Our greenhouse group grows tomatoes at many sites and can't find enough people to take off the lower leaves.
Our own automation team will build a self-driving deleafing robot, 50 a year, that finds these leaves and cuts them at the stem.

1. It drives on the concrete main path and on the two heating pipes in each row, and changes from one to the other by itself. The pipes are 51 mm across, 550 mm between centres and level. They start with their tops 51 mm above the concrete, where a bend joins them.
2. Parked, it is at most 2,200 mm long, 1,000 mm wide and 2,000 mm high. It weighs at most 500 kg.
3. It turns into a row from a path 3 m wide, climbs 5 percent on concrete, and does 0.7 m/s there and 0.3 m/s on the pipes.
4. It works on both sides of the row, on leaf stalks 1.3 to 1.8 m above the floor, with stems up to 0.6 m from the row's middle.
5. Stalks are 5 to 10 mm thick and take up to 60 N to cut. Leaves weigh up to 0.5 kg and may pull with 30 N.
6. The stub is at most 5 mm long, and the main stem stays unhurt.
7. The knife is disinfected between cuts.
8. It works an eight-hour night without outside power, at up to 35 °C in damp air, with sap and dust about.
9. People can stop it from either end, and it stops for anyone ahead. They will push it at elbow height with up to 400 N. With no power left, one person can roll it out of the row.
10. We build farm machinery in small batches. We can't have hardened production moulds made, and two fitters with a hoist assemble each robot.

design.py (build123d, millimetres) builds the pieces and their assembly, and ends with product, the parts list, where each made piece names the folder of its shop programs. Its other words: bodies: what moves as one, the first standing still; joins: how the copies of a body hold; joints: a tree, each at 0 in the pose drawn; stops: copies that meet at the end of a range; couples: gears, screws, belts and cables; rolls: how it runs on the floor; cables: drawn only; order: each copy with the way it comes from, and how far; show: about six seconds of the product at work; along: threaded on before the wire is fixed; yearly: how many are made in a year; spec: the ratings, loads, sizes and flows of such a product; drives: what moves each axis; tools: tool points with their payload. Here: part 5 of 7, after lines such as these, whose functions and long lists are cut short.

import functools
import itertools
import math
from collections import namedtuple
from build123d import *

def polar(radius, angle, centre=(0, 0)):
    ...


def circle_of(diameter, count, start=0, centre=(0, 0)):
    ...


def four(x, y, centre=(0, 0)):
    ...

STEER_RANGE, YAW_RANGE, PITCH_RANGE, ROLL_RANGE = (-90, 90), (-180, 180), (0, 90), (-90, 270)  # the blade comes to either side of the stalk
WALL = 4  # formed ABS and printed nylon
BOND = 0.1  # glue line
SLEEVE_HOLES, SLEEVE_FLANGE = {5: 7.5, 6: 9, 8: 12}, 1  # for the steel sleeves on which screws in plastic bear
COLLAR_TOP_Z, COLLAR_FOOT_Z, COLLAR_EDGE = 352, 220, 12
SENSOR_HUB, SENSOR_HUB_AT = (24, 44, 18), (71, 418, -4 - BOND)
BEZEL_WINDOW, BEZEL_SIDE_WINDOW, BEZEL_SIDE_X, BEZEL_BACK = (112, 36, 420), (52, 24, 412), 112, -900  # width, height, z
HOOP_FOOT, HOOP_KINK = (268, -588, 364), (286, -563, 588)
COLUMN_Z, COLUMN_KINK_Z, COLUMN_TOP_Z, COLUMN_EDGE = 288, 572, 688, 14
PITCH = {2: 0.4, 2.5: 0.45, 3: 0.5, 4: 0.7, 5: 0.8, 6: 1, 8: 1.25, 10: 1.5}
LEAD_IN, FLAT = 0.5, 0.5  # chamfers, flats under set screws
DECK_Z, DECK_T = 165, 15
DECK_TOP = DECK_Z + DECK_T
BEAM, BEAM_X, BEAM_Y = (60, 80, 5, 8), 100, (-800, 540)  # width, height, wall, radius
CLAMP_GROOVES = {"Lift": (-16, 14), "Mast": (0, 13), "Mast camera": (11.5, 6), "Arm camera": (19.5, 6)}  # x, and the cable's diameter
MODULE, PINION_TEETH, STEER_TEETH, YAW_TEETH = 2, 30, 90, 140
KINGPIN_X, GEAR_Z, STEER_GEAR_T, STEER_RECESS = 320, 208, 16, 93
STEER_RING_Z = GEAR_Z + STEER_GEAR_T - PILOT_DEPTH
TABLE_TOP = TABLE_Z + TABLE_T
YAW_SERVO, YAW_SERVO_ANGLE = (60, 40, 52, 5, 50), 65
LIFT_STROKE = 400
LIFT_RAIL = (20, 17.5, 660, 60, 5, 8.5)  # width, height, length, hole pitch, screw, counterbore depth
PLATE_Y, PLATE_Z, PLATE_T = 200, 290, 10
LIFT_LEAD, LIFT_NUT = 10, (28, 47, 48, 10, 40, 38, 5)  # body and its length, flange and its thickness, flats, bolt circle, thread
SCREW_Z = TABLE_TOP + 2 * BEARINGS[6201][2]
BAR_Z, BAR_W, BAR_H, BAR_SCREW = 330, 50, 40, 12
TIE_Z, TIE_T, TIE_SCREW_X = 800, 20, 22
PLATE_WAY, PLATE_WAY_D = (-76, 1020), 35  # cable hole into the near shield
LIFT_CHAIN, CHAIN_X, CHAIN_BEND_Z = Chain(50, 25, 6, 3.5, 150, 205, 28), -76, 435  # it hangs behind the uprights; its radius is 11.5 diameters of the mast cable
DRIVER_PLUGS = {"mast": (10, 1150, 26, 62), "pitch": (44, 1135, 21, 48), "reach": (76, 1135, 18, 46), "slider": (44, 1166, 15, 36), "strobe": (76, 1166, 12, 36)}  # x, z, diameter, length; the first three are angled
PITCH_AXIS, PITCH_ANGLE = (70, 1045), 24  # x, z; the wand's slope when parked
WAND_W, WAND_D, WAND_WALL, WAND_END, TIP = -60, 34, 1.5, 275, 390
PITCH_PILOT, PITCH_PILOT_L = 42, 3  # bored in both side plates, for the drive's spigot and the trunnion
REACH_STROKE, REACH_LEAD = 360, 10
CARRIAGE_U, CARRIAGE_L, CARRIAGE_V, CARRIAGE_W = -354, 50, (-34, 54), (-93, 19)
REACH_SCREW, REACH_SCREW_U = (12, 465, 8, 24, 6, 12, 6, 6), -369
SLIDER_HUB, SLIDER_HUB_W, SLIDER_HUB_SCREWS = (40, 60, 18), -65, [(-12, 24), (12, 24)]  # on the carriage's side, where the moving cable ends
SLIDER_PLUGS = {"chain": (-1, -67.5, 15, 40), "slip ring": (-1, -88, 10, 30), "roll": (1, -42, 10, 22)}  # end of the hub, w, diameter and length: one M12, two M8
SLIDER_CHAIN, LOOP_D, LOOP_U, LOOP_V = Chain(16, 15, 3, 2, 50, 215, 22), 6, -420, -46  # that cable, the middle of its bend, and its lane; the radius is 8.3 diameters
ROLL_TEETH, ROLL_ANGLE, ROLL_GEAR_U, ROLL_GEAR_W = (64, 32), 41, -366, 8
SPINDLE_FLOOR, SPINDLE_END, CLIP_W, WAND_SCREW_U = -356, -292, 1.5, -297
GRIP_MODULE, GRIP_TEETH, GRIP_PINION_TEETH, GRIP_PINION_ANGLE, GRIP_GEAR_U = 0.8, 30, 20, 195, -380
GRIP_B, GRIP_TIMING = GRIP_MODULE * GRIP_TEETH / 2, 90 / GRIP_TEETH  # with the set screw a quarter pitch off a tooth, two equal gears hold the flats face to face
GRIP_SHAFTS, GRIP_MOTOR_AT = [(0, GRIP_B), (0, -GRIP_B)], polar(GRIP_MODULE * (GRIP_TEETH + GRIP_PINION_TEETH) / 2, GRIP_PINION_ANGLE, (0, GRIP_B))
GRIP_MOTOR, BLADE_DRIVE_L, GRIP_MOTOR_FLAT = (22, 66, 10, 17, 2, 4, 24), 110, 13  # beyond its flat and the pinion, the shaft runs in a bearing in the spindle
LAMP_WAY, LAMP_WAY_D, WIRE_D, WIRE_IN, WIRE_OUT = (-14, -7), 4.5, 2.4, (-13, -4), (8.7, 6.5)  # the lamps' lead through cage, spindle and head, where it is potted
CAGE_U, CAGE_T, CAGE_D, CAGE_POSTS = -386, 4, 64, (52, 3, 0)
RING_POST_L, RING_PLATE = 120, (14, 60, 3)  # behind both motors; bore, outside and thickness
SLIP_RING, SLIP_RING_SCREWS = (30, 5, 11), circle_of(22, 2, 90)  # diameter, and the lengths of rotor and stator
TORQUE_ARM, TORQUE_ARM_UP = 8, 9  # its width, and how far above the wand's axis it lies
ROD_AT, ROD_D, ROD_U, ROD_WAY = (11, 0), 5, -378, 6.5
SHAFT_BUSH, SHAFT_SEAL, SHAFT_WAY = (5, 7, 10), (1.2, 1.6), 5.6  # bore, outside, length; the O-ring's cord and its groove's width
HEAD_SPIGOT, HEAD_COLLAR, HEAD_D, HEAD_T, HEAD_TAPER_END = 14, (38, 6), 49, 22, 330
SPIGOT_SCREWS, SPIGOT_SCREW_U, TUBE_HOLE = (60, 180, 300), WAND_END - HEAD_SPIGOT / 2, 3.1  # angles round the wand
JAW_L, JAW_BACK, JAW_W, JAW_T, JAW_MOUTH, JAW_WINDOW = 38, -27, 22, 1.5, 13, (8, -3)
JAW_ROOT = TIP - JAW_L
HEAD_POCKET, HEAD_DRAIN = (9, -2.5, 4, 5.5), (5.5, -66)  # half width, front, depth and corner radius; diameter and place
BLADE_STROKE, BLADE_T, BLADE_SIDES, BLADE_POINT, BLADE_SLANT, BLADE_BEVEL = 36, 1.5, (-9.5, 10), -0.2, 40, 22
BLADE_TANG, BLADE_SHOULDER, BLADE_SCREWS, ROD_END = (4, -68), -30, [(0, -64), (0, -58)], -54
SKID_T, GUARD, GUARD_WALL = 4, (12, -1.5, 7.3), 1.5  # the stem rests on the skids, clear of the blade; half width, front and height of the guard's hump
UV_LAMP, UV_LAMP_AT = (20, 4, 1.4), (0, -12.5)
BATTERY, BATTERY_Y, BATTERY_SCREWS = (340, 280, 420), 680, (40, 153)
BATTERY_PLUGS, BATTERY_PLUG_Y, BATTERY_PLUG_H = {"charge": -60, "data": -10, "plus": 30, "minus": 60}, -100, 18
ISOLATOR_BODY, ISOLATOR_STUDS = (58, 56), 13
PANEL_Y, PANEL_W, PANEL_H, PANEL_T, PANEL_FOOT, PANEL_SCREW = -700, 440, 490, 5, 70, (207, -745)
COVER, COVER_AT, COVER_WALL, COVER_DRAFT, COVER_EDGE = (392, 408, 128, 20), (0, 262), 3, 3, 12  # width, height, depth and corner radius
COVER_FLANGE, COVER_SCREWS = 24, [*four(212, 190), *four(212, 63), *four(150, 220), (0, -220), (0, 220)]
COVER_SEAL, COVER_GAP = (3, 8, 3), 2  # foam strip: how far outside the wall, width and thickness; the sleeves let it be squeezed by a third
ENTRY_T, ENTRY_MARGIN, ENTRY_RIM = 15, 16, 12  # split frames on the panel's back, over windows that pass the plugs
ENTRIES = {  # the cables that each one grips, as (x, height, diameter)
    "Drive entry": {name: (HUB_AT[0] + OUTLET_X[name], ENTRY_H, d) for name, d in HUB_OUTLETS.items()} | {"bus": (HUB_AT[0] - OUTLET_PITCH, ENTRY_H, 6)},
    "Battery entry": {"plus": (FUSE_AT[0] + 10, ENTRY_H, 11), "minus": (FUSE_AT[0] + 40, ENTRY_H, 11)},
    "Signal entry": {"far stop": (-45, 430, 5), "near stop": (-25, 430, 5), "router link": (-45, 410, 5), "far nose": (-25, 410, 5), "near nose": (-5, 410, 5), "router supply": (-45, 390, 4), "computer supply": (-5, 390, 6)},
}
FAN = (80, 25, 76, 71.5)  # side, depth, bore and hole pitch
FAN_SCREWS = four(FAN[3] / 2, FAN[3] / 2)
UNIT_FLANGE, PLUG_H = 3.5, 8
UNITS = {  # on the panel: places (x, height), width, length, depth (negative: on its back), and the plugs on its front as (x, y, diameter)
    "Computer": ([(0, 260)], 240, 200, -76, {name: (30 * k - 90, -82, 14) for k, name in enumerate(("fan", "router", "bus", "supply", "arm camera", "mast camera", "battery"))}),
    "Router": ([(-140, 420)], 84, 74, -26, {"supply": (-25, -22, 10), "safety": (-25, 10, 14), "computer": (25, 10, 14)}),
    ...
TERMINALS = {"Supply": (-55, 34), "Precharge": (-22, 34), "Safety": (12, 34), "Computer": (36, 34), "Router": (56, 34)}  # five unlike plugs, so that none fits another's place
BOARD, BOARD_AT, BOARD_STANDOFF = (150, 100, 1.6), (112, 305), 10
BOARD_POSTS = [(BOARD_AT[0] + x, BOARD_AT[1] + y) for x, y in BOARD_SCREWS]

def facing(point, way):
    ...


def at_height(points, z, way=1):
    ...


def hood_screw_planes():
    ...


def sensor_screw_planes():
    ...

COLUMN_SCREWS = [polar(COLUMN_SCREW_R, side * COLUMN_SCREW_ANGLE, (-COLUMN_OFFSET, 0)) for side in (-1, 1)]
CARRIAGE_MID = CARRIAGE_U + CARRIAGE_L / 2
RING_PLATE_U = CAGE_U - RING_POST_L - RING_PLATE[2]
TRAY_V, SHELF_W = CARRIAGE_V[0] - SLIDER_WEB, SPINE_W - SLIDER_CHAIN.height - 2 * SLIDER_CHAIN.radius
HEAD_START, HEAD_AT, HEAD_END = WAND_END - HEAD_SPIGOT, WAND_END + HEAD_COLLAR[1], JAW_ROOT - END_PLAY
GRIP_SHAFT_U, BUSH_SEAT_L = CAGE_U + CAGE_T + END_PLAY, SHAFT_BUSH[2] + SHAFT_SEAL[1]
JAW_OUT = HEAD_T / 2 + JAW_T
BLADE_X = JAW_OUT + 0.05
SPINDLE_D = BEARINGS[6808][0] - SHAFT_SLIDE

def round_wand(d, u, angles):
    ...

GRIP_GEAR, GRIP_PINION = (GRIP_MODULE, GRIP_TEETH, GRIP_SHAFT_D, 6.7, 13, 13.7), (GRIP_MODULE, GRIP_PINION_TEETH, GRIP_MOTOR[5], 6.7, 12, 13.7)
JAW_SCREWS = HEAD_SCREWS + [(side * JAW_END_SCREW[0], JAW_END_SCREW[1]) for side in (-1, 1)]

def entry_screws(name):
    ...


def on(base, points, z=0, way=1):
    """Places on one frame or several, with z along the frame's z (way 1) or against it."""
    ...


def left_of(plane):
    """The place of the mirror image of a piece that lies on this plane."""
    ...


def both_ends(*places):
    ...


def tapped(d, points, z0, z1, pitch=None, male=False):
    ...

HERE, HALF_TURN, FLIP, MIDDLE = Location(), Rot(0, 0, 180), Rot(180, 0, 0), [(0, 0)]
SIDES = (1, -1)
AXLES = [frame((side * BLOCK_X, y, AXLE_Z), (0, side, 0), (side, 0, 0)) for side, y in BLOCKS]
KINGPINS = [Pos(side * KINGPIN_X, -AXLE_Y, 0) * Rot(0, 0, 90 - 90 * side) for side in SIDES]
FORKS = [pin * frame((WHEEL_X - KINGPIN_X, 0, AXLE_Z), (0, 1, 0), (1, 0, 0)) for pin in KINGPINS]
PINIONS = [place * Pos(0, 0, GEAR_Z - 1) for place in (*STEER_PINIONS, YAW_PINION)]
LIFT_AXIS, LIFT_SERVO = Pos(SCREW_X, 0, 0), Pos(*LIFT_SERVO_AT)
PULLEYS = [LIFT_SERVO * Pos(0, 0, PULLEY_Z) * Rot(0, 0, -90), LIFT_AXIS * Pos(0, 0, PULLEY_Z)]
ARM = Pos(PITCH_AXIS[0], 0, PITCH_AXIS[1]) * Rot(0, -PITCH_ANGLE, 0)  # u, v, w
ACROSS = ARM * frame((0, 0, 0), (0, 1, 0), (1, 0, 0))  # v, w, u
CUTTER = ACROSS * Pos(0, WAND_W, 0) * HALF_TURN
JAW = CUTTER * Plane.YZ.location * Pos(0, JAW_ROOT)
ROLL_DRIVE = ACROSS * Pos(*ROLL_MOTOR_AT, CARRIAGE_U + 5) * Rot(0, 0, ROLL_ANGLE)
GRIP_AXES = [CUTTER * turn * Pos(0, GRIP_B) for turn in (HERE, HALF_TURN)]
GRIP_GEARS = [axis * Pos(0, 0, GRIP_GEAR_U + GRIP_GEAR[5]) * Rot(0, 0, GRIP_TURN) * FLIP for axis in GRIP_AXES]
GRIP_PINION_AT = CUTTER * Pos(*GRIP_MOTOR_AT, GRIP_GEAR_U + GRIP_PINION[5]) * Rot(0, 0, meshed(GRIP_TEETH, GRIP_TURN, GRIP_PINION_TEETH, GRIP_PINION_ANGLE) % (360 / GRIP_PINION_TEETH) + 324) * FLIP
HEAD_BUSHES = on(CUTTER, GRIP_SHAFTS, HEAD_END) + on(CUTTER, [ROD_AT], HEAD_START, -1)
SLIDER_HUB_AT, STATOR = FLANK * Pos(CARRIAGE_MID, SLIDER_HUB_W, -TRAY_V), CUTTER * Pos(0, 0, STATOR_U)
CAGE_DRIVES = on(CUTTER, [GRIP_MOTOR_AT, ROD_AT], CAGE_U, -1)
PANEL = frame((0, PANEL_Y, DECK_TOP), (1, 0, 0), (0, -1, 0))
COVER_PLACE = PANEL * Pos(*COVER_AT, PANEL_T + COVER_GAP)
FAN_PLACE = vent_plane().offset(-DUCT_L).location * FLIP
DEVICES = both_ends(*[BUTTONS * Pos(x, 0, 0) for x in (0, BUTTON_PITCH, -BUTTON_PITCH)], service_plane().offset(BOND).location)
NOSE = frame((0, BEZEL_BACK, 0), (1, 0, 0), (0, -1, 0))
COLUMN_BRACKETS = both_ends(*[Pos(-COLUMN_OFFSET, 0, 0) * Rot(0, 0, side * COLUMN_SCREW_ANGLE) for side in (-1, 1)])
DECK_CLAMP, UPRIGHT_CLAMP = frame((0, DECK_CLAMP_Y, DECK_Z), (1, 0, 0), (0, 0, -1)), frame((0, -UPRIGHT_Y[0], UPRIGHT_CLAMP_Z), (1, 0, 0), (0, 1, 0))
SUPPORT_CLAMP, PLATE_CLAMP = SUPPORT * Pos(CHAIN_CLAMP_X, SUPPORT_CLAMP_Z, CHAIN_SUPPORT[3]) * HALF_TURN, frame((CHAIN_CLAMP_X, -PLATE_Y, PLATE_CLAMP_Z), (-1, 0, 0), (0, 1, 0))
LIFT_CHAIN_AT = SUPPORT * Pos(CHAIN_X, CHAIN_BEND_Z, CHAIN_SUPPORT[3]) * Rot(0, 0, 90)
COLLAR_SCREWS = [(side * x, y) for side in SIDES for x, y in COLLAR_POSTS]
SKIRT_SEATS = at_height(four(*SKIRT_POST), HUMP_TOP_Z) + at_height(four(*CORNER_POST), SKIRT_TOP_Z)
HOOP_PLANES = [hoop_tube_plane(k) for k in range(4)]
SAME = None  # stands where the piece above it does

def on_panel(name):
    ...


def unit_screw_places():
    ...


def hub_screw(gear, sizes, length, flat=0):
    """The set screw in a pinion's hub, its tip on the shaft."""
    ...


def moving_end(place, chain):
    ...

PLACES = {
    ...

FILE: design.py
    "Wand screw": [CUTTER * place for place in round_wand(SPINDLE_D, WAND_SCREW_U, [180])],
    "Spindle bush": on(CUTTER, GRIP_SHAFTS, ROLL_GEAR_U, -1),
    "Shaft guide": [CUTTER],
    "Cutter head": [CUTTER],
    "Head bush": HEAD_BUSHES,
    "Head seal": on(HEAD_BUSHES, MIDDLE, SHAFT_SEAL[1] / 2 - BUSH_SEAT_L),
    "Head screw": [CUTTER * place for place in round_wand(WAND_D, SPIGOT_SCREW_U, SPIGOT_SCREWS)],
    "Grip shaft": [axis * Pos(0, 0, GRIP_SHAFT_U) * Rot(0, 0, 90) for axis in GRIP_AXES],
    "Grip gear": GRIP_GEARS,
    "Grip pinion": [GRIP_PINION_AT],
    "Grip bearing inner": on(CUTTER, [GRIP_MOTOR_AT], ROLL_GEAR_U),
    "Grip bearing outer": SAME,
    "Grip gear screw": [hub_screw(gear * Rot(0, 0, GRIP_TIMING), GRIP_GEAR, 4, FLAT) for gear in GRIP_GEARS] + [hub_screw(GRIP_PINION_AT, GRIP_PINION, 4, FLAT)],
    "Roller core": [axis * Pos(0, 0, JAW_ROOT) * Rot(0, 0, 90) for axis in GRIP_AXES],
    "Grip roller": SAME,
    "Jaw end": [JAW, JAW * Rot(0, 180, 0)],
    "Cage post": on(CUTTER, circle_of(*CAGE_POSTS), ROLL_GEAR_U, -1),
    "Cage plate": on(CUTTER, MIDDLE, CAGE_U),
    "Ring post": on(CUTTER, circle_of(*CAGE_POSTS), CAGE_U, -1),
    "Ring plate": on(CUTTER, MIDDLE, RING_PLATE_U),
    "Cage screw": on(CUTTER, circle_of(*CAGE_POSTS), RING_PLATE_U, -1),
    "Slip ring rotor": on(CUTTER, MIDDLE, RING_PLATE_U),
    "Slip ring": [STATOR],
    "Slip ring screw": on(CUTTER, SLIP_RING_SCREWS, RING_PLATE_U + RING_PLATE[2]),
    "Torque arm screw": [STATOR * facing((-TRAY_V, -TORQUE_ARM_UP, 0), (1, 0, 0))],
    "Grip motor": CAGE_DRIVES[:1],
    "Grip motor shaft": [GRIP_PINION_AT * Pos(0, 0, GRIP_GEAR_U + GRIP_PINION[5] - CAGE_U) * HALF_TURN],
    "Blade drive": CAGE_DRIVES[1:],
    "Blade drive rod": on(CUTTER, [ROD_AT]),
    "Cage motor screw": on(CAGE_DRIVES, circle_of(GRIP_MOTOR[3], 2, 90), -CAGE_T, -1),
    "Push rod": on(CUTTER, [ROD_AT]),
    "Cutter cheek": [JAW * Pos(0, 0, z) for z in (JAW_OUT - JAW_T, -JAW_OUT)],
    "Blade": on(JAW, MIDDLE, BLADE_X),
    "Blade screw": on(JAW, BLADE_SCREWS, BLADE_X + BLADE_T),
    "Blade guard": on(JAW, MIDDLE, JAW_OUT),
    "Cage grommet": on(CUTTER, [LAMP_WAY], CAGE_U, -1),
    "UV lamp": [JAW * Pos(*UV_LAMP_AT, z) * Rot(0, 0, 90 + BLADE_SLANT) * turn for z, turn in ((JAW_OUT + GUARD[2] - GUARD_WALL - 0.03, FLIP), (HEAD_T / 2 - HEAD_POCKET[2] + 0.03, HERE))],
    "Guard screw": on(JAW, JAW_SCREWS, JAW_OUT + SKID_T),
    "Cutter cheek screw": on(JAW, JAW_SCREWS, -JAW_OUT, -1),
    # Supply and control
    "Battery": [Pos(0, BATTERY_Y, DECK_TOP)],
    "Battery screw": at_height(four(*BATTERY_SCREWS, (0, BATTERY_Y)), DECK_TOP + 5),
    "Control panel": [PANEL],
    "Panel screw": at_height([(side * PANEL_SCREW[0], PANEL_SCREW[1]) for side in SIDES], DECK_TOP + PANEL_T),
    "Computer": on_panel("Computer"),
    "Converter": on_panel("Converter"),
    "Safety controller": on_panel("Safety controller"),
    "Contactor": on_panel("Contactor"),
    "Main fuse": on_panel("Main fuse"),
    "Drive hub": on_panel("Drive hub"),
    "Router": on_panel("Router"),
    "Brake resistor": on_panel("Brake resistor"),
    "Unit screw": unit_screw_places(),
    "Fan duct": [HERE],
    "Fan": [FAN_PLACE],
    "Fan screw": on(FAN_PLACE, FAN_SCREWS, FAN[1]),
    "Board post": on(PANEL, BOARD_POSTS, PANEL_T),
    "Power board": on(PANEL, [BOARD_AT], PANEL_T + BOARD_STANDOFF),
    "Board screw": on(PANEL, BOARD_POSTS, PANEL_T + BOARD_STANDOFF + BOARD[2]),
    **{name: [PANEL] for name in ENTRIES},
    "Entry screw": on(PANEL, [p for name in ENTRIES for p in entry_screws(name)], -ENTRY_T, -1),
    "Cover seal": on(COVER_PLACE, MIDDLE, -COVER_GAP),
    "Panel cover": [COVER_PLACE],
    "Cover sleeve": on(COVER_PLACE, COVER_SCREWS, COVER_WALL),
    "Cover screw": on(COVER_PLACE, COVER_SCREWS, COVER_WALL + SLEEVE_FLANGE),
    # Covers
    "Column half": both_ends(),
    "Column lid": both_ends(Pos(0, 0, COLUMN_TOP_Z + BOND)),
    "Column bracket": COLUMN_BRACKETS,
    "Column sleeve": both_ends(*at_height(COLUMN_SCREWS, TABLE_TOP + 12)),
    "Column screw": both_ends(*at_height(COLUMN_SCREWS, TABLE_TOP + 12 + SLEEVE_FLANGE)),
    "Right skirt": both_ends(),
    "Left skirt": both_ends(),
    "Skirt sleeve": SKIRT_SEATS,
    "Collar sleeve": both_ends(*at_height(COLLAR_SCREWS, COLLAR_TOP_Z)),
    "Skirt screw": on(SKIRT_SEATS, MIDDLE, SLEEVE_FLANGE),
    "Hoop foot": both_ends(Pos(0, 0, COLLAR_TOP_Z), Pos(0, 0, HOOP_FOOT[2]) * Rot(0, 180, 0)),
    "Right hoop leg": both_ends(HOOP_PLANES[0].location),
    "Left hoop leg": both_ends(left_of(HOOP_PLANES[0])),
    "Right hoop riser": both_ends(HOOP_PLANES[1].location),
    "Left hoop riser": both_ends(left_of(HOOP_PLANES[1])),
    "Hoop shoulder": both_ends(HOOP_PLANES[2].location, left_of(HOOP_PLANES[2]) * HALF_TURN),
    "Hoop top": both_ends(HOOP_PLANES[3].location),
    "Right ledge": both_ends(),
    "Left ledge": both_ends(),
    "Ledge sleeve": both_ends(*at_height(COLLAR_SCREWS, HOOP_FOOT[2] + 10)),
    "Collar screw": both_ends(*at_height(COLLAR_SCREWS, HOOP_FOOT[2] + 10 + SLEEVE_FLANGE)),
    "Service shell": both_ends(),
    "Plain shell": both_ends(),
    "Back joiner": both_ends(),
    "Chin": both_ends(),
    "Chin foot": both_ends(),
    "Bezel": both_ends(),
    "Sensor holder": both_ends(),
    "Sensor screw": both_ends(*[plane.location for plane in sensor_screw_planes()]),
    "Nose scanner": both_ends(NOSE * Pos(0, BEZEL_WINDOW[2], 0)),
    "Sensor hub": both_ends(NOSE * Pos(*SENSOR_HUB_AT)),
    "Corner sensor": both_ends(*[NOSE * Pos(side * BEZEL_SIDE_X, BEZEL_SIDE_WINDOW[2], 0) for side in SIDES]),
    "Right light strip": both_ends(),
    "Left light strip": both_ends(),
    "Hood": both_ends(),
    "Hood rest": both_ends(),
    "Hood screw": both_ends(*[plane.location for plane in hood_screw_planes()]),
    "Button dish": both_ends(),
    "Stop button": DEVICES[0::4],
    "Start button": DEVICES[1::4],
    "Reset button": DEVICES[2::4],
    "Contact block": on([at for k, at in enumerate(DEVICES) if k % 4 < 3], MIDDLE, -WALL),
    "Isolator knob": DEVICES[3:4],
    "Isolator": on(DEVICES[3], MIDDLE, -WALL - BOND - 0.07),
    "Charge socket": DEVICES[7:],
    "Socket terminals": on(DEVICES[7], MIDDLE, -WALL - BOND - 0.07),
}
for before, name in itertools.pairwise(PLACES):
    PLACES[name] = PLACES[name] or PLACES[before]

# ======== Materials, finishes and bought units

STEEL, C45, STAINLESS, BRASS = "mild steel S235", "steel C45", "stainless steel 304", "brass C360"
STRONG_STEEL, AXLE_STEEL, KNIFE_STEEL = "structural steel S355", "alloy steel 42CrMo4", "stainless steel 420"
ALU, ALU_HARD, ALU_SHEET = "aluminium 6061-T6", "aluminium 7075-T6", "aluminium 5052-H32"
ABS, NYLON, ACETAL = "ABS", "PA12", "acetal (POM)"
BLACK, LIME, BLUE, STRIP = "#1d2024 plastic", "#9bd100 plastic", "#0b5577 plastic", "#ff9c9c plastic"
BLACK_PAINT, LIME_PAINT, BLACK_ALU = "#1d2024 paint", "#9bd100 paint", "#202226 anodised"
BARE_STEEL, BARE_ALU, BRUSHED, ZINC, BLACK_CHROME = "steel", "aluminium", "stainless steel", "zinc steel", "blackened steel"
MOTOR, UNIT, RUBBER, TREAD = "black paint", "dark grey paint", "black rubber", "#26282b plastic"
KEY_NAME = "parallel key DIN 6885 A 8 x 7 x 45"
BUSH_NAME = "dry-running polymer bush 5 x 7 x 10"
TRAVEL_MOTOR = "back-drivable bevel-planetary servo gearmotor 48 V 400 W 40:1, hollow shaft 25, IP65, with encoder, driver with safe torque off, and brake with a latching, monitored hand release"
STEERED_WHEEL = "polyurethane wheel 200 x 50 with sealed 2RS ball bearings, bore 20"
STEER_RING_NAME, YAW_RING_NAME = "sealed crossed roller bearing 55 x 120 x 15", "sealed crossed roller bearing 115 x 240 x 28"
STEER_MOTOR = "planetary geared servo 48 V 100 W 50:1, IP65, with absolute encoder and driver with safe torque off"
YAW_MOTOR = "planetary geared servo 48 V 200 W 20:1, IP65, with brake, safe absolute encoder and driver with safe torque off"
LIFT_MOTOR = "servo motor 48 V 400 W, IP65, with brake, safe absolute encoder and driver with safe torque off"
SCREW_BRAKE = "closed spring-applied brake 2 N m, 24 V 20 W, keyed bore 10"
PITCH_MOTOR = "hollow strain wave actuator 48 V 200 W 100:1, IP65, with brake, safe absolute encoder and driver with safe torque off"
REACH_SERVO = "servo motor 48 V 100 W, IP65, with brake, absolute encoder and driver with safe torque off"
ROLL_SERVO = "planetary gear motor 24 V 40 W 25:1 with multi-turn absolute encoder and bus driver"
GRIP_SERVO = "planetary gear motor 24 V 20 W 50:1 with multi-turn absolute encoder and bus driver, shaft 4 x 24"
BLADE_ACTUATOR = "linear screw actuator 24 V 25 W, 150 N, stroke 36, with encoder and bus driver"
LIFT_GUIDE, REACH_GUIDE = "linear guide size 20, black chromed against rust, rail 660 with two blocks with wipers", "stainless miniature linear guide size 15, rail 440 with one block"
LIFT_BALL_SCREW, REACH_BALL_SCREW = "ball screw 16 x 10, black chromed against rust, with flanged nut and wipers", "ball screw 12 x 10 with flanged nut"
LED_STRIP = "side-bend potted LED strip 16 x 4.5, red, green and blue, 24 V 3 W, cut to 270, with a rear lead"
LIFT_CHAIN_NAME = "closed energy chain 50 x 25, bend radius 150, 680 long, with separators and end links"
SLIDER_CHAIN_NAME = "closed energy chain 16 x 15, bend radius 50, 372 long, with end links"
SLIP_RING_NAME = "sealed slip ring 30 x 16, gold contacts, five ways, 24 V 5 A and field bus, with a torque arm"
CAGE_THREADS = tapped(2, circle_of(GRIP_MOTOR[3], 2, 90), 0, 6)
TORQUE_ARM_THREAD = [{"male": False, "d": 3, "pitch": PITCH[3], "from": [-CARRIAGE_V[0] - 8, -TORQUE_ARM_UP, 0], "to": [-CARRIAGE_V[0], -TORQUE_ARM_UP, 0]}]
DEVICE_THREAD, BLOCK_THREAD = tapped(22, MIDDLE, -14, 0, 1.5, male=True), tapped(22, MIDDLE, -11, 0, 1.5)


def made(folder, material, finish):
    return {"folder": folder, "material": material, "finish": finish}


def bought(name, grams, finish, **more):
    return {"bought": name, "grams": grams, "finish": finish, **more}


def block_threads(sizes):
    _, _, top, _, along, across, thread, depth = sizes
    return tapped(thread, four(along / 2, across / 2), top - depth, top)


def standoff_threads(length, stud, d=3):
    return tapped(d, MIDDLE, -stud, 0, male=True) + tapped(d, MIDDLE, length - 7, length)


def pulley_thread(bore):
    return [{"male": False, "d": 4, "pitch": PITCH[4], "from": [bore / 2, 0, 15], "to": [bore / 2 + 6, 0, 15]}]


# ======== Copies, steps of assembly, joints and cables

UP, DOWN, PLUS_X, MINUS_X, PLUS_Y, MINUS_Y = (0, 0, 1), (0, 0, -1), (1, 0, 0), (-1, 0, 0), (0, 1, 0), (0, -1, 0)


def spot(place, point=(0, 0, 0)):
    return [round(c, 3) for c in (place * Pos(*point)).position]


def way(place, direction=UP, length=1):
    return [round(c * length, 5) for c in (place * Pos(*direction)).position - place.position]


def share(name, part=0, of=1):
    """The numbers of a piece's copies: all, or one of several equal shares."""
    size = len(PLACES[name]) // of
    return range(part * size + 1, (part + 1) * size + 1)


def copies(*names, part=0, of=1):
    return [f"{name}-{k}" for name in names for k in share(name, part, of)]


def put(name, direction=UP, travel=40, part=0, of=1, mate=None):
    """Steps that bring copies in from a direction of their own frame; a mate is the other part of the same bought unit."""
    steps = {}
    for k in share(name, part, of):
        coming = way(PLACES[name][k - 1], direction)
        step = steps.setdefault((tuple(coming), mate and k), {"put": [], "from": coming, "travel": travel})
        step["put"] += [f"{piece}-{k}" for piece in (name, mate) if piece]
    return list(steps.values())


def put_bearing(name, direction, travel, part=0, of=1):
    return put(name + " inner", direction, travel, part, of, name + " outer")


def group(name, steps, coming, travel=None):
    """Built aside, then brought in from that direction, or along that path."""
    return [{"group": name, "steps": steps}, {"put": ["@" + name], **({"from": list(coming), "travel": travel} if travel else {"path": coming})}]


def axle_steps(k):
    own, driven = {"part": k, "of": 4}, {"part": k, "of": 2}
    steps = put("Drive axle" if k < 2 else "Idle axle", part=k % 2, of=2) + put_bearing("Wheel-side bearing", DOWN, 180, **own) + put("Axle block", DOWN, 180, **own)
    steps += put("Axle spacer", DOWN, 180, **own) + put_bearing("Drive-side bearing", DOWN, 120, **own) + put("Roller key", PLUS_X, 20, **own)
    steps += put("Pipe roller", UP, 200, **own)
    if k < 2:
        steps += put("Wheel key", PLUS_X, 20, **driven) + put("Drive wheel", UP, 90, **driven) + put("Drive key", PLUS_X, 20, **driven)
        steps += [{"put": copies("Travel drive", "Travel drive output", "Brake release", **driven), "from": way(AXLES[k], DOWN), "travel": 100}] + put("Travel drive screw", UP, 100, **driven)
    return group(f"axle {k + 1}", steps + put("Axle washer", **own) + put("Axle screw", **own), DOWN, 250) + put("Axle block screw", **own)


def clamp_steps(k):
    return put("Cable clamp", UP, 20, k, 4) + put("Clamp screw", UP, 30, k, 4)


def steered_wheel_steps(k):
    own = {"part": k, "of": 2}
    wheel = put("Steered wheel", mate="Steered wheel bearings", **own) + put("Wheel pin", UP, 70, **own)
    steps = put("Steering gear", **own) + put("Fork cheek", MINUS_Y, **own) + put("Fork screw", **own) + group(f"wheel {k + 1}", wheel, DOWN, 150) + put("Wheel pin screw", **own)
    steps += put("Steering ring inner", mate="Steering ring outer", **own) + put("Steering gear screw", **own) + put("Ring spacer", **own)
    return group(f"fork {k + 1}", steps, DOWN, 100) + put("Steering ring screw", **own)


def steering_steps():
    steps = put("Steering bridge") + put("Steering servo", UP, 60, mate="Steering servo shaft") + put("Steering servo screw")
    for k in (0, 1):
        steps += put("Pinion", DOWN, 40, k, 3) + put("Pinion screw", UP, 15, k, 3) + steered_wheel_steps(k)
    return group("steering", steps, UP, 400) + put("Bridge screw")


def carriage_bar_steps(k, *path):
    dowels = [{"put": [f"Dowel-{n + 1}"], "from": way(PLACES["Dowel"][n]), "travel": 15} for n in (1 - k, 3 - k)]
    return group(f"carriage bar {k + 1}", put("Carriage bar", part=k, of=2) + dowels, *path)


def lift_steps():
    housing = put("Screw housing") + put_bearing("Lift thrust bearing", DOWN, 40)
    screw = put("Lift screw", mate="Lift nut") + group("screw bearings", housing, DOWN, 80) + put("Lift lock nut", DOWN)
    steps = put("Turntable") + put("Yaw servo", UP, 70, mate="Yaw servo shaft") + put("Yaw servo screw") + put("Pinion", DOWN, 40, 2, 3) + put("Pinion screw", UP, 15, 2, 3)
    steps += put("Lift servo", UP, 50, mate="Lift servo shaft") + put("Nut plate", DOWN) + put("Lift servo screw") + group("lift screw", screw, UP, 80) + put("Screw housing screw", UP, 22) + put("Screw key", PLUS_X, 8, 0, 2)
    steps += put("Motor pulley", DOWN) + put("Screw pulley", DOWN) + put("Pulley screw", UP, 10) + [{"put": ["Lift belt-1"], "in_place": "wound"}]  # laid over the pulleys with the motor slid in
    steps += put("Upright") + put("Upright screw") + put("Lift rail") + put("Lift rail screw") + put("Lift buffer", UP, 20, 0, 2) + clamp_steps(1) + put("Chain support") + put("Chain support screw")
    steps += [{"put": [block], "from": list(UP), "travel": LIFT_RAIL[2] + 40} for block in copies("Lift block")]
    steps += carriage_bar_steps(0, UP, 700) + put("Lift nut screw", UP, 60) + put_bearing("Lift top bearing", UP, 60)
    steps = group("lift", steps, UP, 150) + put("Turntable screw", UP, 80) + group("tie", put("Tie plate") + put("Lift buffer", UP, 20, 1, 2), UP, 220) + put("Tie screw", UP, 50)
    return steps + put("Screw key", PLUS_X, 8, 1, 2) + put("Lift brake", mate="Lift brake rotor") + put("Lift brake screw")


def cutter_steps():
    """All that wears comes off at the wand's tip."""
    steps = group("head", put("Cutter head") + put("Head seal", UP, 20) + put("Head bush", UP, 20), way(CUTTER), 140) + put("Head screw", UP, 10) + put("UV lamp", UP, 15, 1, 2)
    for k in (0, 1):
        steps += group(f"grip roller {k + 1}", put("Roller core", part=k, of=2) + put("Grip roller", part=k, of=2), way(CUTTER), 40)
    steps += put("Jaw end", PLUS_Y, 20) + put("Cutter cheek", DOWN, 20, 1, 2) + put("Cutter cheek screw") + put("Cutter cheek", UP, 20, 0, 2) + put("Blade", UP, 20) + put("Blade screw")
    return steps + group("guard", put("Blade guard") + put("UV lamp", UP, 15, 0, 2), way(JAW), 30) + put("Guard screw")


def arm_steps():
    ahead, back, above = way(ARM, PLUS_X), way(ARM, MINUS_X), way(ARM)
    runner = put("Reach block") + put("Saddle", DOWN) + put("Reach block screw")
    spindle = put("Spindle") + put("Spindle bush", UP, 15) + put_bearing("Grip bearing", DOWN, 15)
    slider = put("Carriage") + put_bearing("Roll bearing", UP, 20) + put("Roll motor", UP, 80, mate="Roll motor shaft") + put("Roll motor screw") + group("spindle", spindle, back, 90)
    slider += put("Retaining ring", UP, 15) + put("Roll pinion", UP, 25) + put("Roll pinion screw", UP, 10) + put("Reach screw", UP, 120, mate="Reach nut") + put("Reach nut screw")
    slider += group("runner", runner, above, 30) + put("Saddle screw") + put("Shaft guide", UP, 90) + put("Wand tube", UP, 360) + put("Wand screw", UP, 10)
    thrust = put("Thrust block") + put_bearing("Reach thrust bearing", UP, 20, 0, 2) + put("Reach spacer", DOWN, 20) + put_bearing("Reach thrust bearing", UP, 20, 1, 2) + put("Reach bumper", UP, 10, 0, 2)
    camera = put("Camera bar") + put("Arm camera", DOWN, 80)
    nose = put("Nose plate") + put("Bumper post", UP, 12) + put("Reach bumper", UP, 10, 1, 2) + put("Nose bush") + put("Nose bush screw")
    cage = put("Cage plate") + put("Cage grommet", UP, 10) + put("Grip motor", mate="Grip motor shaft") + put("Blade drive", mate="Blade drive rod") + put("Cage motor screw")
    cage += put("Grip pinion", DOWN, 25) + put("Grip gear screw", UP, 8, 2, 3) + put("Push rod", UP, 20)
    steps = put("Spine") + put("Reach rail") + put("Reach rail screw") + group("slider", slider, [way(ARM, MINUS_X, 90), way(ARM, DOWN, 150)])
    steps += group("thrust", thrust, back, 150) + put("Thrust block screw") + put("Reach lock nut", DOWN, 25) + put("Coupling", DOWN, 25) + put_bearing("Reach nose bearing", UP, 20)
    steps += group("nose", nose, ahead, 300) + put("Nose plate screw") + put("Grip shaft", DOWN, 800)
    for k in (0, 1):
        steps += put("Grip gear", UP, 25, k, 2) + put("Grip gear screw", UP, 8, k, 3)
    slip_ring = put("Ring plate") + put("Slip ring rotor", DOWN, 20, mate="Slip ring") + put("Slip ring screw", UP, 15)
    steps += put("Cage post", UP, 15) + group("cage", cage, back, 900) + put("Ring post", UP, 20) + group("slip ring", slip_ring, back, 30) + put("Cage screw", UP, 15) + cutter_steps()
    steps += put("Slider tray", MINUS_Y) + put("Torque arm screw") + put("Slider chain", PLUS_Y, mate="Slider chain end") + put("Slider chain screw", UP, 12) + put("Slider tray screw", UP, 12) + put("Slider hub") + put("Slider hub screw")
    steps += put("Reach motor plate", DOWN, 90) + put("Motor plate screw") + put("Reach servo", UP, 90, mate="Reach servo shaft") + put("Reach servo screw", UP, 20)
    steps += group("strobe", put("Strobe box") + put("Strobe", UP, 80), above, 60) + put("Strobe box screw", UP, 22) + group("camera", camera, ahead, 70) + put("Camera bar screw")
    driven = put("Pitch drive", mate="Pitch drive flange") + put("Pitch cheek", DOWN, 20) + put("Pitch flange screw")
    idle = put("Bearing cheek") + put_bearing("Pitch bearing", DOWN, 20) + put("Bearing cap", DOWN, 20) + put("Bearing cap screw")
    steps += group("driven cheek", driven, MINUS_Y, 40) + group("idle cheek", idle, PLUS_Y, 40) + put("Pitch cheek screw")
    steps += put("Near arm side", MINUS_Y, 80) + put("Far arm side", PLUS_Y, 80) + put("Arm side screw") + put("Tail cap", DOWN) + put("Tail cap screw")
    return group("arm", steps, [[0, PITCH_PILOT_L + 1, 0], [135, 0, 0], [0, 0, 800]]) + put("Pitch mount screw") + put("Trunnion", DOWN, 170) + put("Trunnion screw")


def turret_steps():
    steps = put("Drive side plate", UP, 60) + carriage_bar_steps(1, [[0, 12, 0], [-150, 0, 0]]) + put("Side plate", DOWN, 60) + put("Carriage bar screw") + put("Lift block screw")
    steps += put("Lift chain", PLUS_X, 1150, mate="Lift chain end") + put("Lift chain screw", UP, 30) + clamp_steps(2)
    steps += [{"put": ["Cable clamp-4"], "path": [[0, 11, 0], [-110, 0, 0]]}] + put("Clamp screw", UP, 30, 3, 4)  # past the upright
    steps += put("Plate grommet", UP, 20) + put("Arm driver", DOWN, 70) + put("Arm driver screw") + put("Driver box", DOWN, 70) + put("Driver box screw") + arm_steps() + put("Rim lug") + put("Rim lug screw")
    for k, (name, out) in enumerate((("Far shield", PLUS_Y), ("Near shield", MINUS_Y))):
        steps += group(name.lower(), put(name) + put("Shield block", DOWN, 80, k, 2), out, 60)
    pod = put("Pod") + [{"put": ["Mast camera-1"], "path": [[-30, 0, 0], [0, 0, -80]]}] + put("Pod lid", DOWN) + put("Pod lid screw")
    crown = put("Arch crown") + group("pod", pod, PLUS_X, 130) + put("Pod screw", UP, 60)
    steps += put("Shield screw") + put("Rim screw", UP, 20) + put("Cross bar", UP, 100) + put("Cross bar screw") + put("Near arch leg", UP, 100) + put("Far arch leg", UP, 100) + put("Arch sleeve", UP, 20) + put("Arch screw") + group("crown", crown, UP, 40)
    return steps + group("tub front", put("Tub front") + put("Edge trim", UP, 80), PLUS_X, 200) + put("Tub back", PLUS_X, 500) + [step for k in range(4) for step in put("Tub screw", part=k, of=4)]


def panel_steps():
    steps = put("Control panel") + [step for name in UNITS for step in put(name, UP, 60)] + put("Unit screw") + put("Board post") + put("Power board") + put("Board screw")
    steps += [step for name in ENTRIES for step in put(name, DOWN, 30)] + put("Entry screw") + put("Cover seal")
    return group("panel", steps, UP, 300) + put("Panel screw") + put("Panel cover", UP, 150) + put("Cover sleeve", UP, 20) + put("Cover screw")


def column_steps(k):
    own = {"part": k, "of": 2}
    return group(f"column cover {k + 1}", put("Column half", **own) + put("Column bracket", MINUS_X, 60, **own) + put("Column sleeve", UP, 20, **own) + put("Column lid", **own), [[0, 0, 20], way(both_ends()[k], PLUS_X, 350)])

def housing_steps(k):
    own, end = {"part": k, "of": 2}, both_ends()[k]
    hoop = [{"put": [foot], "from": list(UP), "travel": 40} for foot in copies("Hoop foot", **own)] + put("Right hoop leg", **own) + put("Left hoop leg", **own)
    hoop += put("Right hoop riser", **own) + put("Left hoop riser", **own) + put("Hoop shoulder", **own) + put("Hoop top", PLUS_Y, 60, **own)
    bezel = put("Bezel", **own) + put("Sensor holder", PLUS_Y, 80, **own) + put("Sensor screw", UP, 20, **own) + put("Nose scanner", UP, 80, **own) + put("Corner sensor", UP, 60, **own) + put("Sensor hub", DOWN, 30, **own)
    knob, body = (("Isolator knob", "Isolator"), ("Charge socket", "Socket terminals"))[k]
    shells = bezel + put("Chin", MINUS_Y, 80, **own) + put("Chin foot", PLUS_Y, 60, **own) + put("Service shell", PLUS_X, 80, **own)
    shells += put("Fan duct", MINUS_Y) + put("Fan") + put("Fan screw") if k == 0 else []
    shells += put("Back joiner", MINUS_Y, 60, **own) + put("Plain shell", MINUS_X, 80, **own)
    shells += put("Right ledge", MINUS_X, 60, **own) + put("Left ledge", PLUS_X, 60, **own)
    shells += put("Right light strip", PLUS_X, 30, **own) + put("Left light strip", MINUS_X, 30, **own)
    hood = put("Hood", **own) + put("Hood rest", PLUS_Y, 40, **own) + put("Button dish", DOWN, 60, **own) + put("Stop button", **own) + put("Start button", **own) + put("Reset button", **own) + put("Contact block", DOWN, 20, **own)
    steps = group(f"housing {k + 1}", hoop + group(f"shells {k + 1}", shells, way(end, MINUS_Y), 600), UP, 700) + put("Ledge sleeve", UP, 20, **own) + put("Collar screw", **own) + put(knob) + put(body, DOWN, 20)
    return steps + group(f"hood {k + 1}", hood, [[0, 0, 40], way(end, MINUS_Y, 600)]) + put("Hood screw", UP, 25, **own)


def hinge(name, on, moves, place, limits=None, direction=UP):
    return {"name": name, "type": "hinge", "on": on, "moves": moves, "at": spot(place), "axis": way(place, direction), **({"range": list(limits)} if limits else {})}


def slide(name, on, moves, place, stroke):
    return {"name": name, "type": "slide", "on": on, "moves": moves, "at": spot(place), "axis": way(place), "range": [0, stroke]}


def drive(joint, case, output, rated, peak, speed, brake=False):
    return {"joint": joint, "by": [case, output], "rated": rated, "peak": peak, "speed": speed, "brake": brake}


def joined(how, first, second):
    """Each copy of the longer list to its share of the shorter."""
    count = max(len(first), len(second))
    return [[first[k * len(first) // count], second[k * len(second) // count], how] for k in range(count)]


def joins(how, *pairs):
    return [join for first, second in pairs for join in joined(how, copies(first), copies(second))]


HANDS = ("right", "left")
TURNING_WITH_AXLE = ("Wheel-side bearing inner", "Drive-side bearing inner", "Axle spacer", "Roller key", "Pipe roller", "Axle washer", "Axle screw")
BODIES = {"chassis": ["Deck-1"]}
for k, hand in enumerate(HANDS):
    BODIES[hand + " drive wheel"] = copies(*TURNING_WITH_AXLE, part=k, of=4) + copies("Drive axle", "Wheel key", "Drive key", "Drive wheel", "Travel drive output", part=k, of=2)
    BODIES[hand + " pipe roller"] = copies(*TURNING_WITH_AXLE, part=k + 2, of=4) + copies("Idle axle", part=k, of=2)
    BODIES[hand + " fork"] = copies("Steering gear", "Fork cheek", "Fork screw", "Steered wheel bearings", "Wheel pin", "Wheel pin screw", "Steering ring outer", "Steering gear screw", part=k, of=2)
    BODIES[hand + " steered wheel"] = copies("Steered wheel", part=k, of=2)
    BODIES[hand + " steering pinion"] = copies("Pinion", "Pinion screw", part=k, of=3) + copies("Steering servo shaft", part=k, of=2)
BODIES |= {
    "column": copies("Yaw ring inner", "Yaw hub", "Turntable", "Turntable screw", "Yaw servo", "Yaw servo screw", "Upright", "Upright screw", "Lift rail", "Lift rail screw", "Screw housing", "Screw housing screw", "Lift thrust bearing outer",
                     "Lift servo", "Nut plate", "Lift servo screw", "Lift belt", "Tie plate", "Tie screw", "Lift top bearing outer", "Lift brake", "Lift brake screw", "Lift buffer", "Chain support", "Chain support screw", "Lift chain", "Column half", "Column lid", "Column bracket", "Column sleeve", "Column screw"),
    "yaw pinion": ["Pinion-3", "Pinion screw-3", "Yaw servo shaft-1"],
    "lift screw": copies("Lift screw", "Lift thrust bearing inner", "Lift top bearing inner", "Lift lock nut", "Screw pulley", "Screw key", "Lift brake rotor") + ["Pulley screw-2"],
    "lift rotor": ["Lift servo shaft-1", "Motor pulley-1", "Pulley screw-1"],
    "turret": copies("Carriage bar", "Dowel", "Drive side plate", "Side plate", "Lift block", "Lift block screw", "Carriage bar screw", "Lift nut", "Lift nut screw", "Pitch drive", "Trunnion", "Pitch bearing inner", "Pitch mount screw", "Arm driver", "Arm driver screw",
                     "Driver box", "Driver box screw", "Cross bar", "Cross bar screw", "Tub front", "Tub back", "Tub screw", "Near shield", "Far shield", "Shield block", "Shield screw", "Near arch leg", "Far arch leg", "Arch sleeve", "Arch screw", "Plate grommet",
                     "Arch crown", "Pod", "Pod screw", "Pod lid", "Pod lid screw", "Mast camera", "Trunnion screw", "Lift chain end", "Rim lug", "Rim lug screw", "Rim screw", "Edge trim"),
    "arm": copies("Spine", "Near arm side", "Far arm side", "Arm side screw", "Pitch cheek", "Pitch cheek screw", "Pitch drive flange", "Pitch flange screw", "Pitch bearing outer", "Nose plate", "Nose plate screw", "Nose bush", "Nose bush screw", "Tail cap",
                  "Tail cap screw", "Camera bar", "Arm camera", "Camera bar screw", "Strobe box", "Strobe", "Strobe box screw", "Reach rail", "Reach rail screw", "Reach bumper", "Bumper post", "Thrust block", "Thrust block screw",
                  "Reach thrust bearing outer", "Reach nose bearing outer", "Reach motor plate", "Motor plate screw", "Reach servo", "Reach servo screw", "Slider chain", "Slider chain screw", "Bearing cheek", "Bearing cap", "Bearing cap screw"),
    "reach screw": copies("Reach screw", "Reach thrust bearing inner", "Reach nose bearing inner", "Reach spacer", "Reach lock nut", "Coupling", "Reach servo shaft"),
    "slider": copies("Carriage", "Saddle", "Saddle screw", "Reach block", "Reach block screw", "Reach nut", "Reach nut screw", "Roll bearing outer", "Roll motor", "Roll motor screw", "Slider hub", "Slider hub screw",
                     "Slider tray", "Slider tray screw", "Slider chain end", "Slip ring", "Torque arm screw"),
    "roll pinion": copies("Roll pinion", "Roll pinion screw", "Roll motor shaft"),
    "wand": copies("Spindle", "Roll bearing inner", "Retaining ring", "Wand tube", "Shaft guide", "Cutter head", "Head screw", "Cage post", "Cage plate", "Cage screw", "Grip motor", "Blade drive", "Cage motor screw", "Cutter cheek", "Cutter cheek screw",
                   "Cage grommet", "Blade guard", "UV lamp", "Guard screw", "Wand screw", "Spindle bush", "Head bush", "Head seal", "Jaw end", "Grip bearing outer", "Ring post", "Ring plate", "Slip ring rotor", "Slip ring screw"),
    "first roller": ["Grip shaft-1", "Roller core-1", "Grip roller-1", "Grip gear-1", "Grip gear screw-1"],
    "second roller": ["Grip shaft-2", "Roller core-2", "Grip roller-2", "Grip gear-2", "Grip gear screw-2"],
    "grip pinion": ["Grip motor shaft-1", "Grip pinion-1", "Grip gear screw-3", "Grip bearing inner-1"],
    "blade": copies("Blade drive rod", "Push rod", "Blade", "Blade screw"),
}
for k, body in enumerate(("chassis", "column", "column", "turret")):
    BODIES[body] += copies("Cable clamp", "Clamp screw", part=k, of=4)
for k, body in enumerate(("column", "turret")):
    BODIES[body] += copies("Lift chain screw", part=k, of=2)

JOINTS, COUPLES, DRIVES = [], [], []
for k, (hand, side) in enumerate(zip(HANDS, SIDES)):
    JOINTS += [
        hinge(hand + " travel", "chassis", hand + " drive wheel", AXLES[k], direction=(0, 0, side)),
        hinge(hand + " pipe roller", "chassis", hand + " pipe roller", AXLES[k + 2], direction=(0, 0, side)),
        hinge(hand + " steering", "chassis", hand + " fork", KINGPINS[k] * Pos(0, 0, STEER_RING_Z), STEER_RANGE),
        hinge(hand + " steered wheel", hand + " fork", hand + " steered wheel", FORKS[k], direction=(0, 0, side)),
        hinge(hand + " steering pinion", "chassis", hand + " steering pinion", PINIONS[k]),
    ]
    COUPLES += [{"follows": hand + " steering pinion", "drive": hand + " steering", "ratio": -STEER_TEETH / PINION_TEETH, "between": [f"Pinion-{k + 1}", f"Steering gear-{k + 1}"]}]
    DRIVES += [drive(hand + " travel", f"Travel drive-{k + 1}", f"Travel drive output-{k + 1}", 40, 100, 450, True), drive(hand + " steering", f"Steering servo-{k + 1}", f"Steering servo shaft-{k + 1}", 40, 80, 45)]
JOINTS += [
    hinge("yaw", "chassis", "column", Pos(0, 0, GEAR_Z), YAW_RANGE) | {"after": {"lift": 200}},  # the tail is first lifted to pass the hoods by more than a hand
    hinge("yaw pinion", "column", "yaw pinion", PINIONS[2]),
    slide("lift", "column", "turret", Pos(0, 0, BAR_Z), LIFT_STROKE),
    hinge("lift screw", "column", "lift screw", LIFT_AXIS * Pos(0, 0, SCREW_Z)),
    hinge("lift rotor", "column", "lift rotor", PULLEYS[0]),
    hinge("pitch", "turret", "arm", ARM, [limit - PITCH_ANGLE for limit in PITCH_RANGE], MINUS_Y) | {"after": {"lift": 370}},  # for a steep slope the tail must first be lifted clear of the column
    slide("extension", "arm", "slider", CUTTER * Pos(0, 0, CARRIAGE_MID), REACH_STROKE),
    hinge("reach screw", "arm", "reach screw", ACROSS * Pos(0, 0, REACH_SCREW_U)),
    hinge("wand roll", "slider", "wand", CUTTER * Pos(0, 0, CARRIAGE_MID), ROLL_RANGE),
    hinge("roll pinion", "slider", "roll pinion", ROLL_DRIVE),
    hinge("rollers", "wand", "first roller", CUTTER * Pos(*GRIP_SHAFTS[0], JAW_ROOT)),
    hinge("second roller", "wand", "second roller", CUTTER * Pos(*GRIP_SHAFTS[1], JAW_ROOT)),
    hinge("grip pinion", "wand", "grip pinion", CUTTER * Pos(*GRIP_MOTOR_AT, CAGE_U)),
    slide("blade", "wand", "blade", CUTTER * Pos(*ROD_AT, HEAD_AT), BLADE_STROKE),
]
COUPLES += [
    {"follows": "yaw pinion", "drive": "yaw", "ratio": YAW_TEETH / PINION_TEETH, "between": ["Pinion-3", "Yaw gear-1"]},
    {"follows": "lift screw", "drive": "lift", "ratio": -360 / LIFT_LEAD, "between": ["Lift screw-1", "Lift nut-1"], "unit": True},
    {"follows": "lift rotor", "drive": "lift screw", "between": ["Motor pulley-1", "Screw pulley-1"], "belt": "Lift belt-1"},
    {"follows": "reach screw", "drive": "extension", "ratio": -360 / REACH_LEAD, "between": ["Reach screw-1", "Reach nut-1"], "unit": True},
    {"follows": "roll pinion", "drive": "wand roll", "ratio": -ROLL_TEETH[0] / ROLL_TEETH[1], "between": ["Roll pinion-1", "Spindle-1"]},
    {"follows": "second roller", "drive": "rollers", "ratio": -1, "between": ["Grip gear-2", "Grip gear-1"]},
    {"follows": "grip pinion", "drive": "rollers", "ratio": -GRIP_TEETH / GRIP_PINION_TEETH, "between": ["Grip pinion-1", "Grip gear-1"]},
]
DRIVES += [
    drive("yaw", "Yaw servo-1", "Yaw servo shaft-1", 50, 130, 120, True),
    drive("lift", "Lift servo-1", "Lift servo shaft-1", 1000, 2500, 200, True),
    drive("pitch", "Pitch drive-1", "Pitch drive flange-1", 40, 90, 120, True),
    drive("extension", "Reach servo-1", "Reach servo shaft-1", 160, 400, 500, True),
    drive("wand roll", "Roll motor-1", "Roll motor shaft-1", 3, 6, 360),
    drive("rollers", "Grip motor-1", "Grip motor shaft-1", 1.5, 2.2, 480),
    drive("blade", "Blade drive-1", "Blade drive rod-1", 150, 200, 110),
]


def cable(d, *runs, finish="black rubber"):
    """Runs are (body, corners); each corner is rounded to four diameters where there is room."""
    corners = [(body, Vector(*point)) for body, points in runs for point in points]
    through = []
    for k, ((first, a), (second, b)) in enumerate(itertools.pairwise(corners)):
        ahead, bends = (b - a).normalized(), (k > 0, k < len(corners) - 2)
        cut = ahead * min(4 * d, 0.96 * (b - a).length / max(sum(bends), 1))
        through += [[body, [round(c, 2) for c in point], [round(c, 4) for c in ahead]] for body, point in ((first, a + cut * bends[0]), (second, b - cut * bends[1]))]
    return {"d": d, "finish": finish, "through": through}


def fixed(d, *corners, **words):
    return cable(d, ("chassis", corners), **words)


def socket(name, plug, lane, copy=0):
    """Out of a plug on a unit's front, to a lane that lies so far from the panel."""
    _, _, _, depth, plugs = UNITS[name]
    return along(on_panel(name)[copy], *[(*plugs[plug][:2], out) for out in (abs(depth) + PLUG_H, lane - PANEL_T * (depth > 0))])


def terminal(name, lane):
    """Out of a plug on the power board, likewise."""
    return along(PANEL * Pos(*BOARD_AT) * Pos(*TERMINALS[name]), *[(0, 0, out) for out in (PANEL_T + BOARD_STANDOFF + 12, lane)])


def link(d, first, *rest, **words):
    """From one end by way of some corners to another end."""
    return fixed(d, *first, *rest[:-1], *rest[-1][::-1], **words)


def along(place, *points):
    return [spot(place, point) for point in points]


def from_battery(plug, z):
    """Up out of the battery, to the height z."""
    return [(BATTERY_PLUGS[plug], BATTERY_Y + BATTERY_PLUG_Y, height) for height in (DECK_TOP + BATTERY[2] + BATTERY_PLUG_H, z)]


def from_isolator(side, level, out):
    return along(DEVICES[3] * Pos(side * ISOLATOR_STUDS, level * ISOLATOR_STUDS, -WALL - ISOLATOR_BODY[1]), (0, 0, 0), (0, 0, -out))


def from_hub(end, k, out):
    """Out of one of the sensor hub's eight terminals."""
    x, y = 12 * (k % 2) - 6, 15 - 10 * (k // 2)
    return along(both_ends()[end] * NOSE * Pos(*SENSOR_HUB_AT), (x, y, -SENSOR_HUB[2]), (x, y, -SENSOR_HUB[2] - out))


def through_entry(name, front, back):
    """From a lane under the cover to one behind the panel."""
    x, height, _ = next(cables[name] for cables in ENTRIES.values() if name in cables)
    return along(PANEL, (x, height, front), (x, height, -back))


def from_outlet(name, back=72):
    """A hybrid cable, out of the drive hub and the sealed box."""
    return socket("Drive hub", name, 112) + through_entry(name, 112, back)


def in_clamp(place, name, *reach):
    x, d = CLAMP_GROOVES[name]
    return along(place, *[(x, y, d / 2 - 0.25) for y in reach])


def round_chain(place, chain, across=0):
    """Along an energy chain's bend, from the fixed leg to the moving one."""
    radius = chain.radius / math.cos(math.radians(7.5))
    bend = [polar(radius, 262.5 - 15 * k, (0, chain.height / 2 + chain.radius)) for k in range(12)]
    return along(place, *[(x, across, z) for x, z in bend])


def up_the_column(name, start, floor, clamp):
    """From the clamp under the deck along the tray and up the yaw axis to a clamp on the column: 1.2 m that twist."""
    x, d = CLAMP_GROOVES[name]
    at, top = in_clamp(clamp, name, 0)[0], TIE_Z - 30 + 1.2 * max(x, 0)  # they cross one over the other
    return ("chassis", [*start, *in_clamp(DECK_CLAMP, name, 4 * d + 10, -4 * d - 10), (x, -200, floor), (x, 0, floor)]), ("column", [(x, 0, top), (*at[:2], top)])


def up_the_mast(name, start, rise, x, z, lane):
    """On through the lift chain to the clamp on the side plate, and up into the near shield."""
    floor, hole = DECK_Z - BEAM[1] + CLAMP_GROOVES[name][1] / 2 + 1, (PLATE_WAY[0] + x, PLATE_WAY[1] + z)
    across, middle = CHAIN_X - in_clamp(PLATE_CLAMP, name, 0)[0][0], LIFT_CHAIN.height / 2
    down = in_clamp(SUPPORT_CLAMP, name, 26) + along(LIFT_CHAIN_AT, (LIFT_CHAIN.leg + LIFT_CHAIN.end, across, middle)) + round_chain(LIFT_CHAIN_AT, LIFT_CHAIN, across)
    up = along(moving_end(LIFT_CHAIN_AT, LIFT_CHAIN), (20, -across, middle)) + in_clamp(PLATE_CLAMP, name, -30, 60)
    return *up_the_column(name, start, floor, SUPPORT_CLAMP), ("column", down), ("turret", [*up, (hole[0], rise, 800), (hole[0], rise, hole[1]), (hole[0], -lane, hole[1])])


def from_driver(name, lane, toward=None):
    """Out of a plug on the arm driver to its lane in the near shield: straight, or from the side of an angled plug toward a place (x, z)."""
    x, z, d, length = DRIVER_PLUGS[name]
    if not toward:
        return [(x, -PLATE_Y - length, z), (x, -lane, z)]
    x, z = polar(d / 2, math.degrees(math.atan2(toward[1] - z, toward[0] - x)), (x, z))
    return [(x, -lane, z)]


def into_arm(u, w, lane, v, *corners):
    """From the near shield through the pitch drive's hollow shaft, and along the arm."""
    return ("turret", along(ARM, (u, -lane, w))), ("arm", along(ARM, (u, v, w), *corners))


def from_slider_hub(name, *corners):
    end, w, _, length = SLIDER_PLUGS[name]
    return along(ARM, (CARRIAGE_MID + end * (SLIDER_HUB[0] / 2 + length), LOOP_V, w), *corners)


def from_slip_ring(x, y, *corners):
    """Out of the rotor, through the ring plate."""
    return along(CUTTER, (x, y, RING_PLATE_U), *corners)


def at_lamp(copy, y):
    return spot(PLACES["UV lamp"][copy], (-UV_LAMP[0] / 2, y, UV_LAMP[2] / 2))


COMPUTER_LANE, RED, YELLOW = 112, "#b3261e rubber", "#e0b800 rubber"
SENSOR_PLUGS = [(0, BEZEL_WINDOW[2]), *[(side * BEZEL_SIDE_X, BEZEL_SIDE_WINDOW[2]) for side in SIDES]]
YAW_PLUGS = [along(PLACES["Yaw servo"][0], *[(side * YAW_SERVO[0] / 4, 0, 3.8 * YAW_SERVO[0] + out) for out in (10, 70)]) for side in SIDES]
SUPPLY_TERMINAL = PANEL * Pos(*BOARD_AT) * Pos(*TERMINALS["Supply"])
CONTACTS, CORES = -WALL - 43, (-0.5, 0.5)  # the buttons' terminals; the two cores of the lamps' lead

# Supply: battery 48 V, 105 Ah, with its own 100 A fuse -> two-pole isolator 150 A -> fuse block. These lines are single cores of 25 mm2, one for each pole;
#   all other cables hold their return. The charge lead (2 x 6 mm2) has a 40 A fuse in the battery, and is dead until the charger's pilot closes its relay.
#   48 V drive rail, 80 A fuse, through two contactors in series to the drive hub, whose fused outlets feed hybrid cables (power, field bus, two channels
#     of torque off, and the brakes' 24 V): two travel drives (25 A peak, fuse 20 A, 2.5 mm2), two steering servos (7 A, 7.5 A, 1 mm2), the yaw servo (13 A)
#     and on to the lift servo (25 A; 30 A, 4 mm2), and the mast (20 A, 2.5 mm2). The mast cable ends on the arm driver (4 A), which passes all on to the
#     pitch drive (13 A) and the reach servo (7 A), and at 24 V feeds the strobe and the slider cable (5 A, 2 x 0.75 mm2, the bus and a core for the lamps).
#     That ends on the slider hub, which feeds the roll motor and, through the slip ring, the grip motor, the blade drive, and the UV lamps for a short
#     pulse after each cut. Each motor has its encoder on its own driver. Travel and arm don't work together, so the rail's peak is 64 A.
#     Above 60 V the hub's chopper puts the rail on the brake resistor: 770 W, against the 630 W that the travel drives give back at most.
#   24 V rail, 10 A, from the converter (fuse 10 A, 1.5 mm2) through the fuses of the power board: computer with its fan and cameras (4.5 A), safety
#     controller with contactor coils, scanners, sensors and light strips (2.5 A) and the brakes that are open at one time (2.1 A), router (0.3 A).
#   Data: the computer has the field bus to the drive hub, a cable with power over Ethernet to each camera, the battery's bus, and the router, which
#     links it to the safety controller.
#   Stop circuit: both stop buttons, the scanners, the corner sensors and the pipe sensors go in two channels to the safety controller. Within 30 ms it
#     drops torque off at every servo and the arm driver, the brakes' supply, and each contactor's coil from an output of its own. The brakes of travel, yaw,
#     lift (both), pitch and extension have no other supply, so they close whatever a driver does. It reads each mirror contact back; a welded contact or a
#     pulled brake release blocks the next start. After reset and start it closes the second contactor, charges the drivers through the board's resistor,
#     then closes the first.
#   Beside the robot: the turret has its own pair of torque off, which is on only while the pipe sensors find the rails, with the crop to both sides, and
#     both noses are clear. From the safe encoders of yaw, lift and pitch the safety controller keeps the arm's tail 100 mm from the hoods and the column's
#     lid; the last 10 mm down to the parked pose are at 10 mm/s.
#   The fuse block, contactors, converter, power board, safety controller, drive hub and brake resistor lie under the panel's sealed cover; all else is
#     sealed in itself. The fan cools the computer, outside that cover.
# Cable ties, and plugs where there is plenty of room, are left out
CABLES = [
    link(11, from_battery("plus", 690), (2, 482, 690), (2, 469, 250), (2, 469, 124), (46, 360, 124), (46, -400, 124), (38, -504, 118), (38, -504, 310), (50, -556, 400), from_isolator(1, -1, 46), finish=RED),
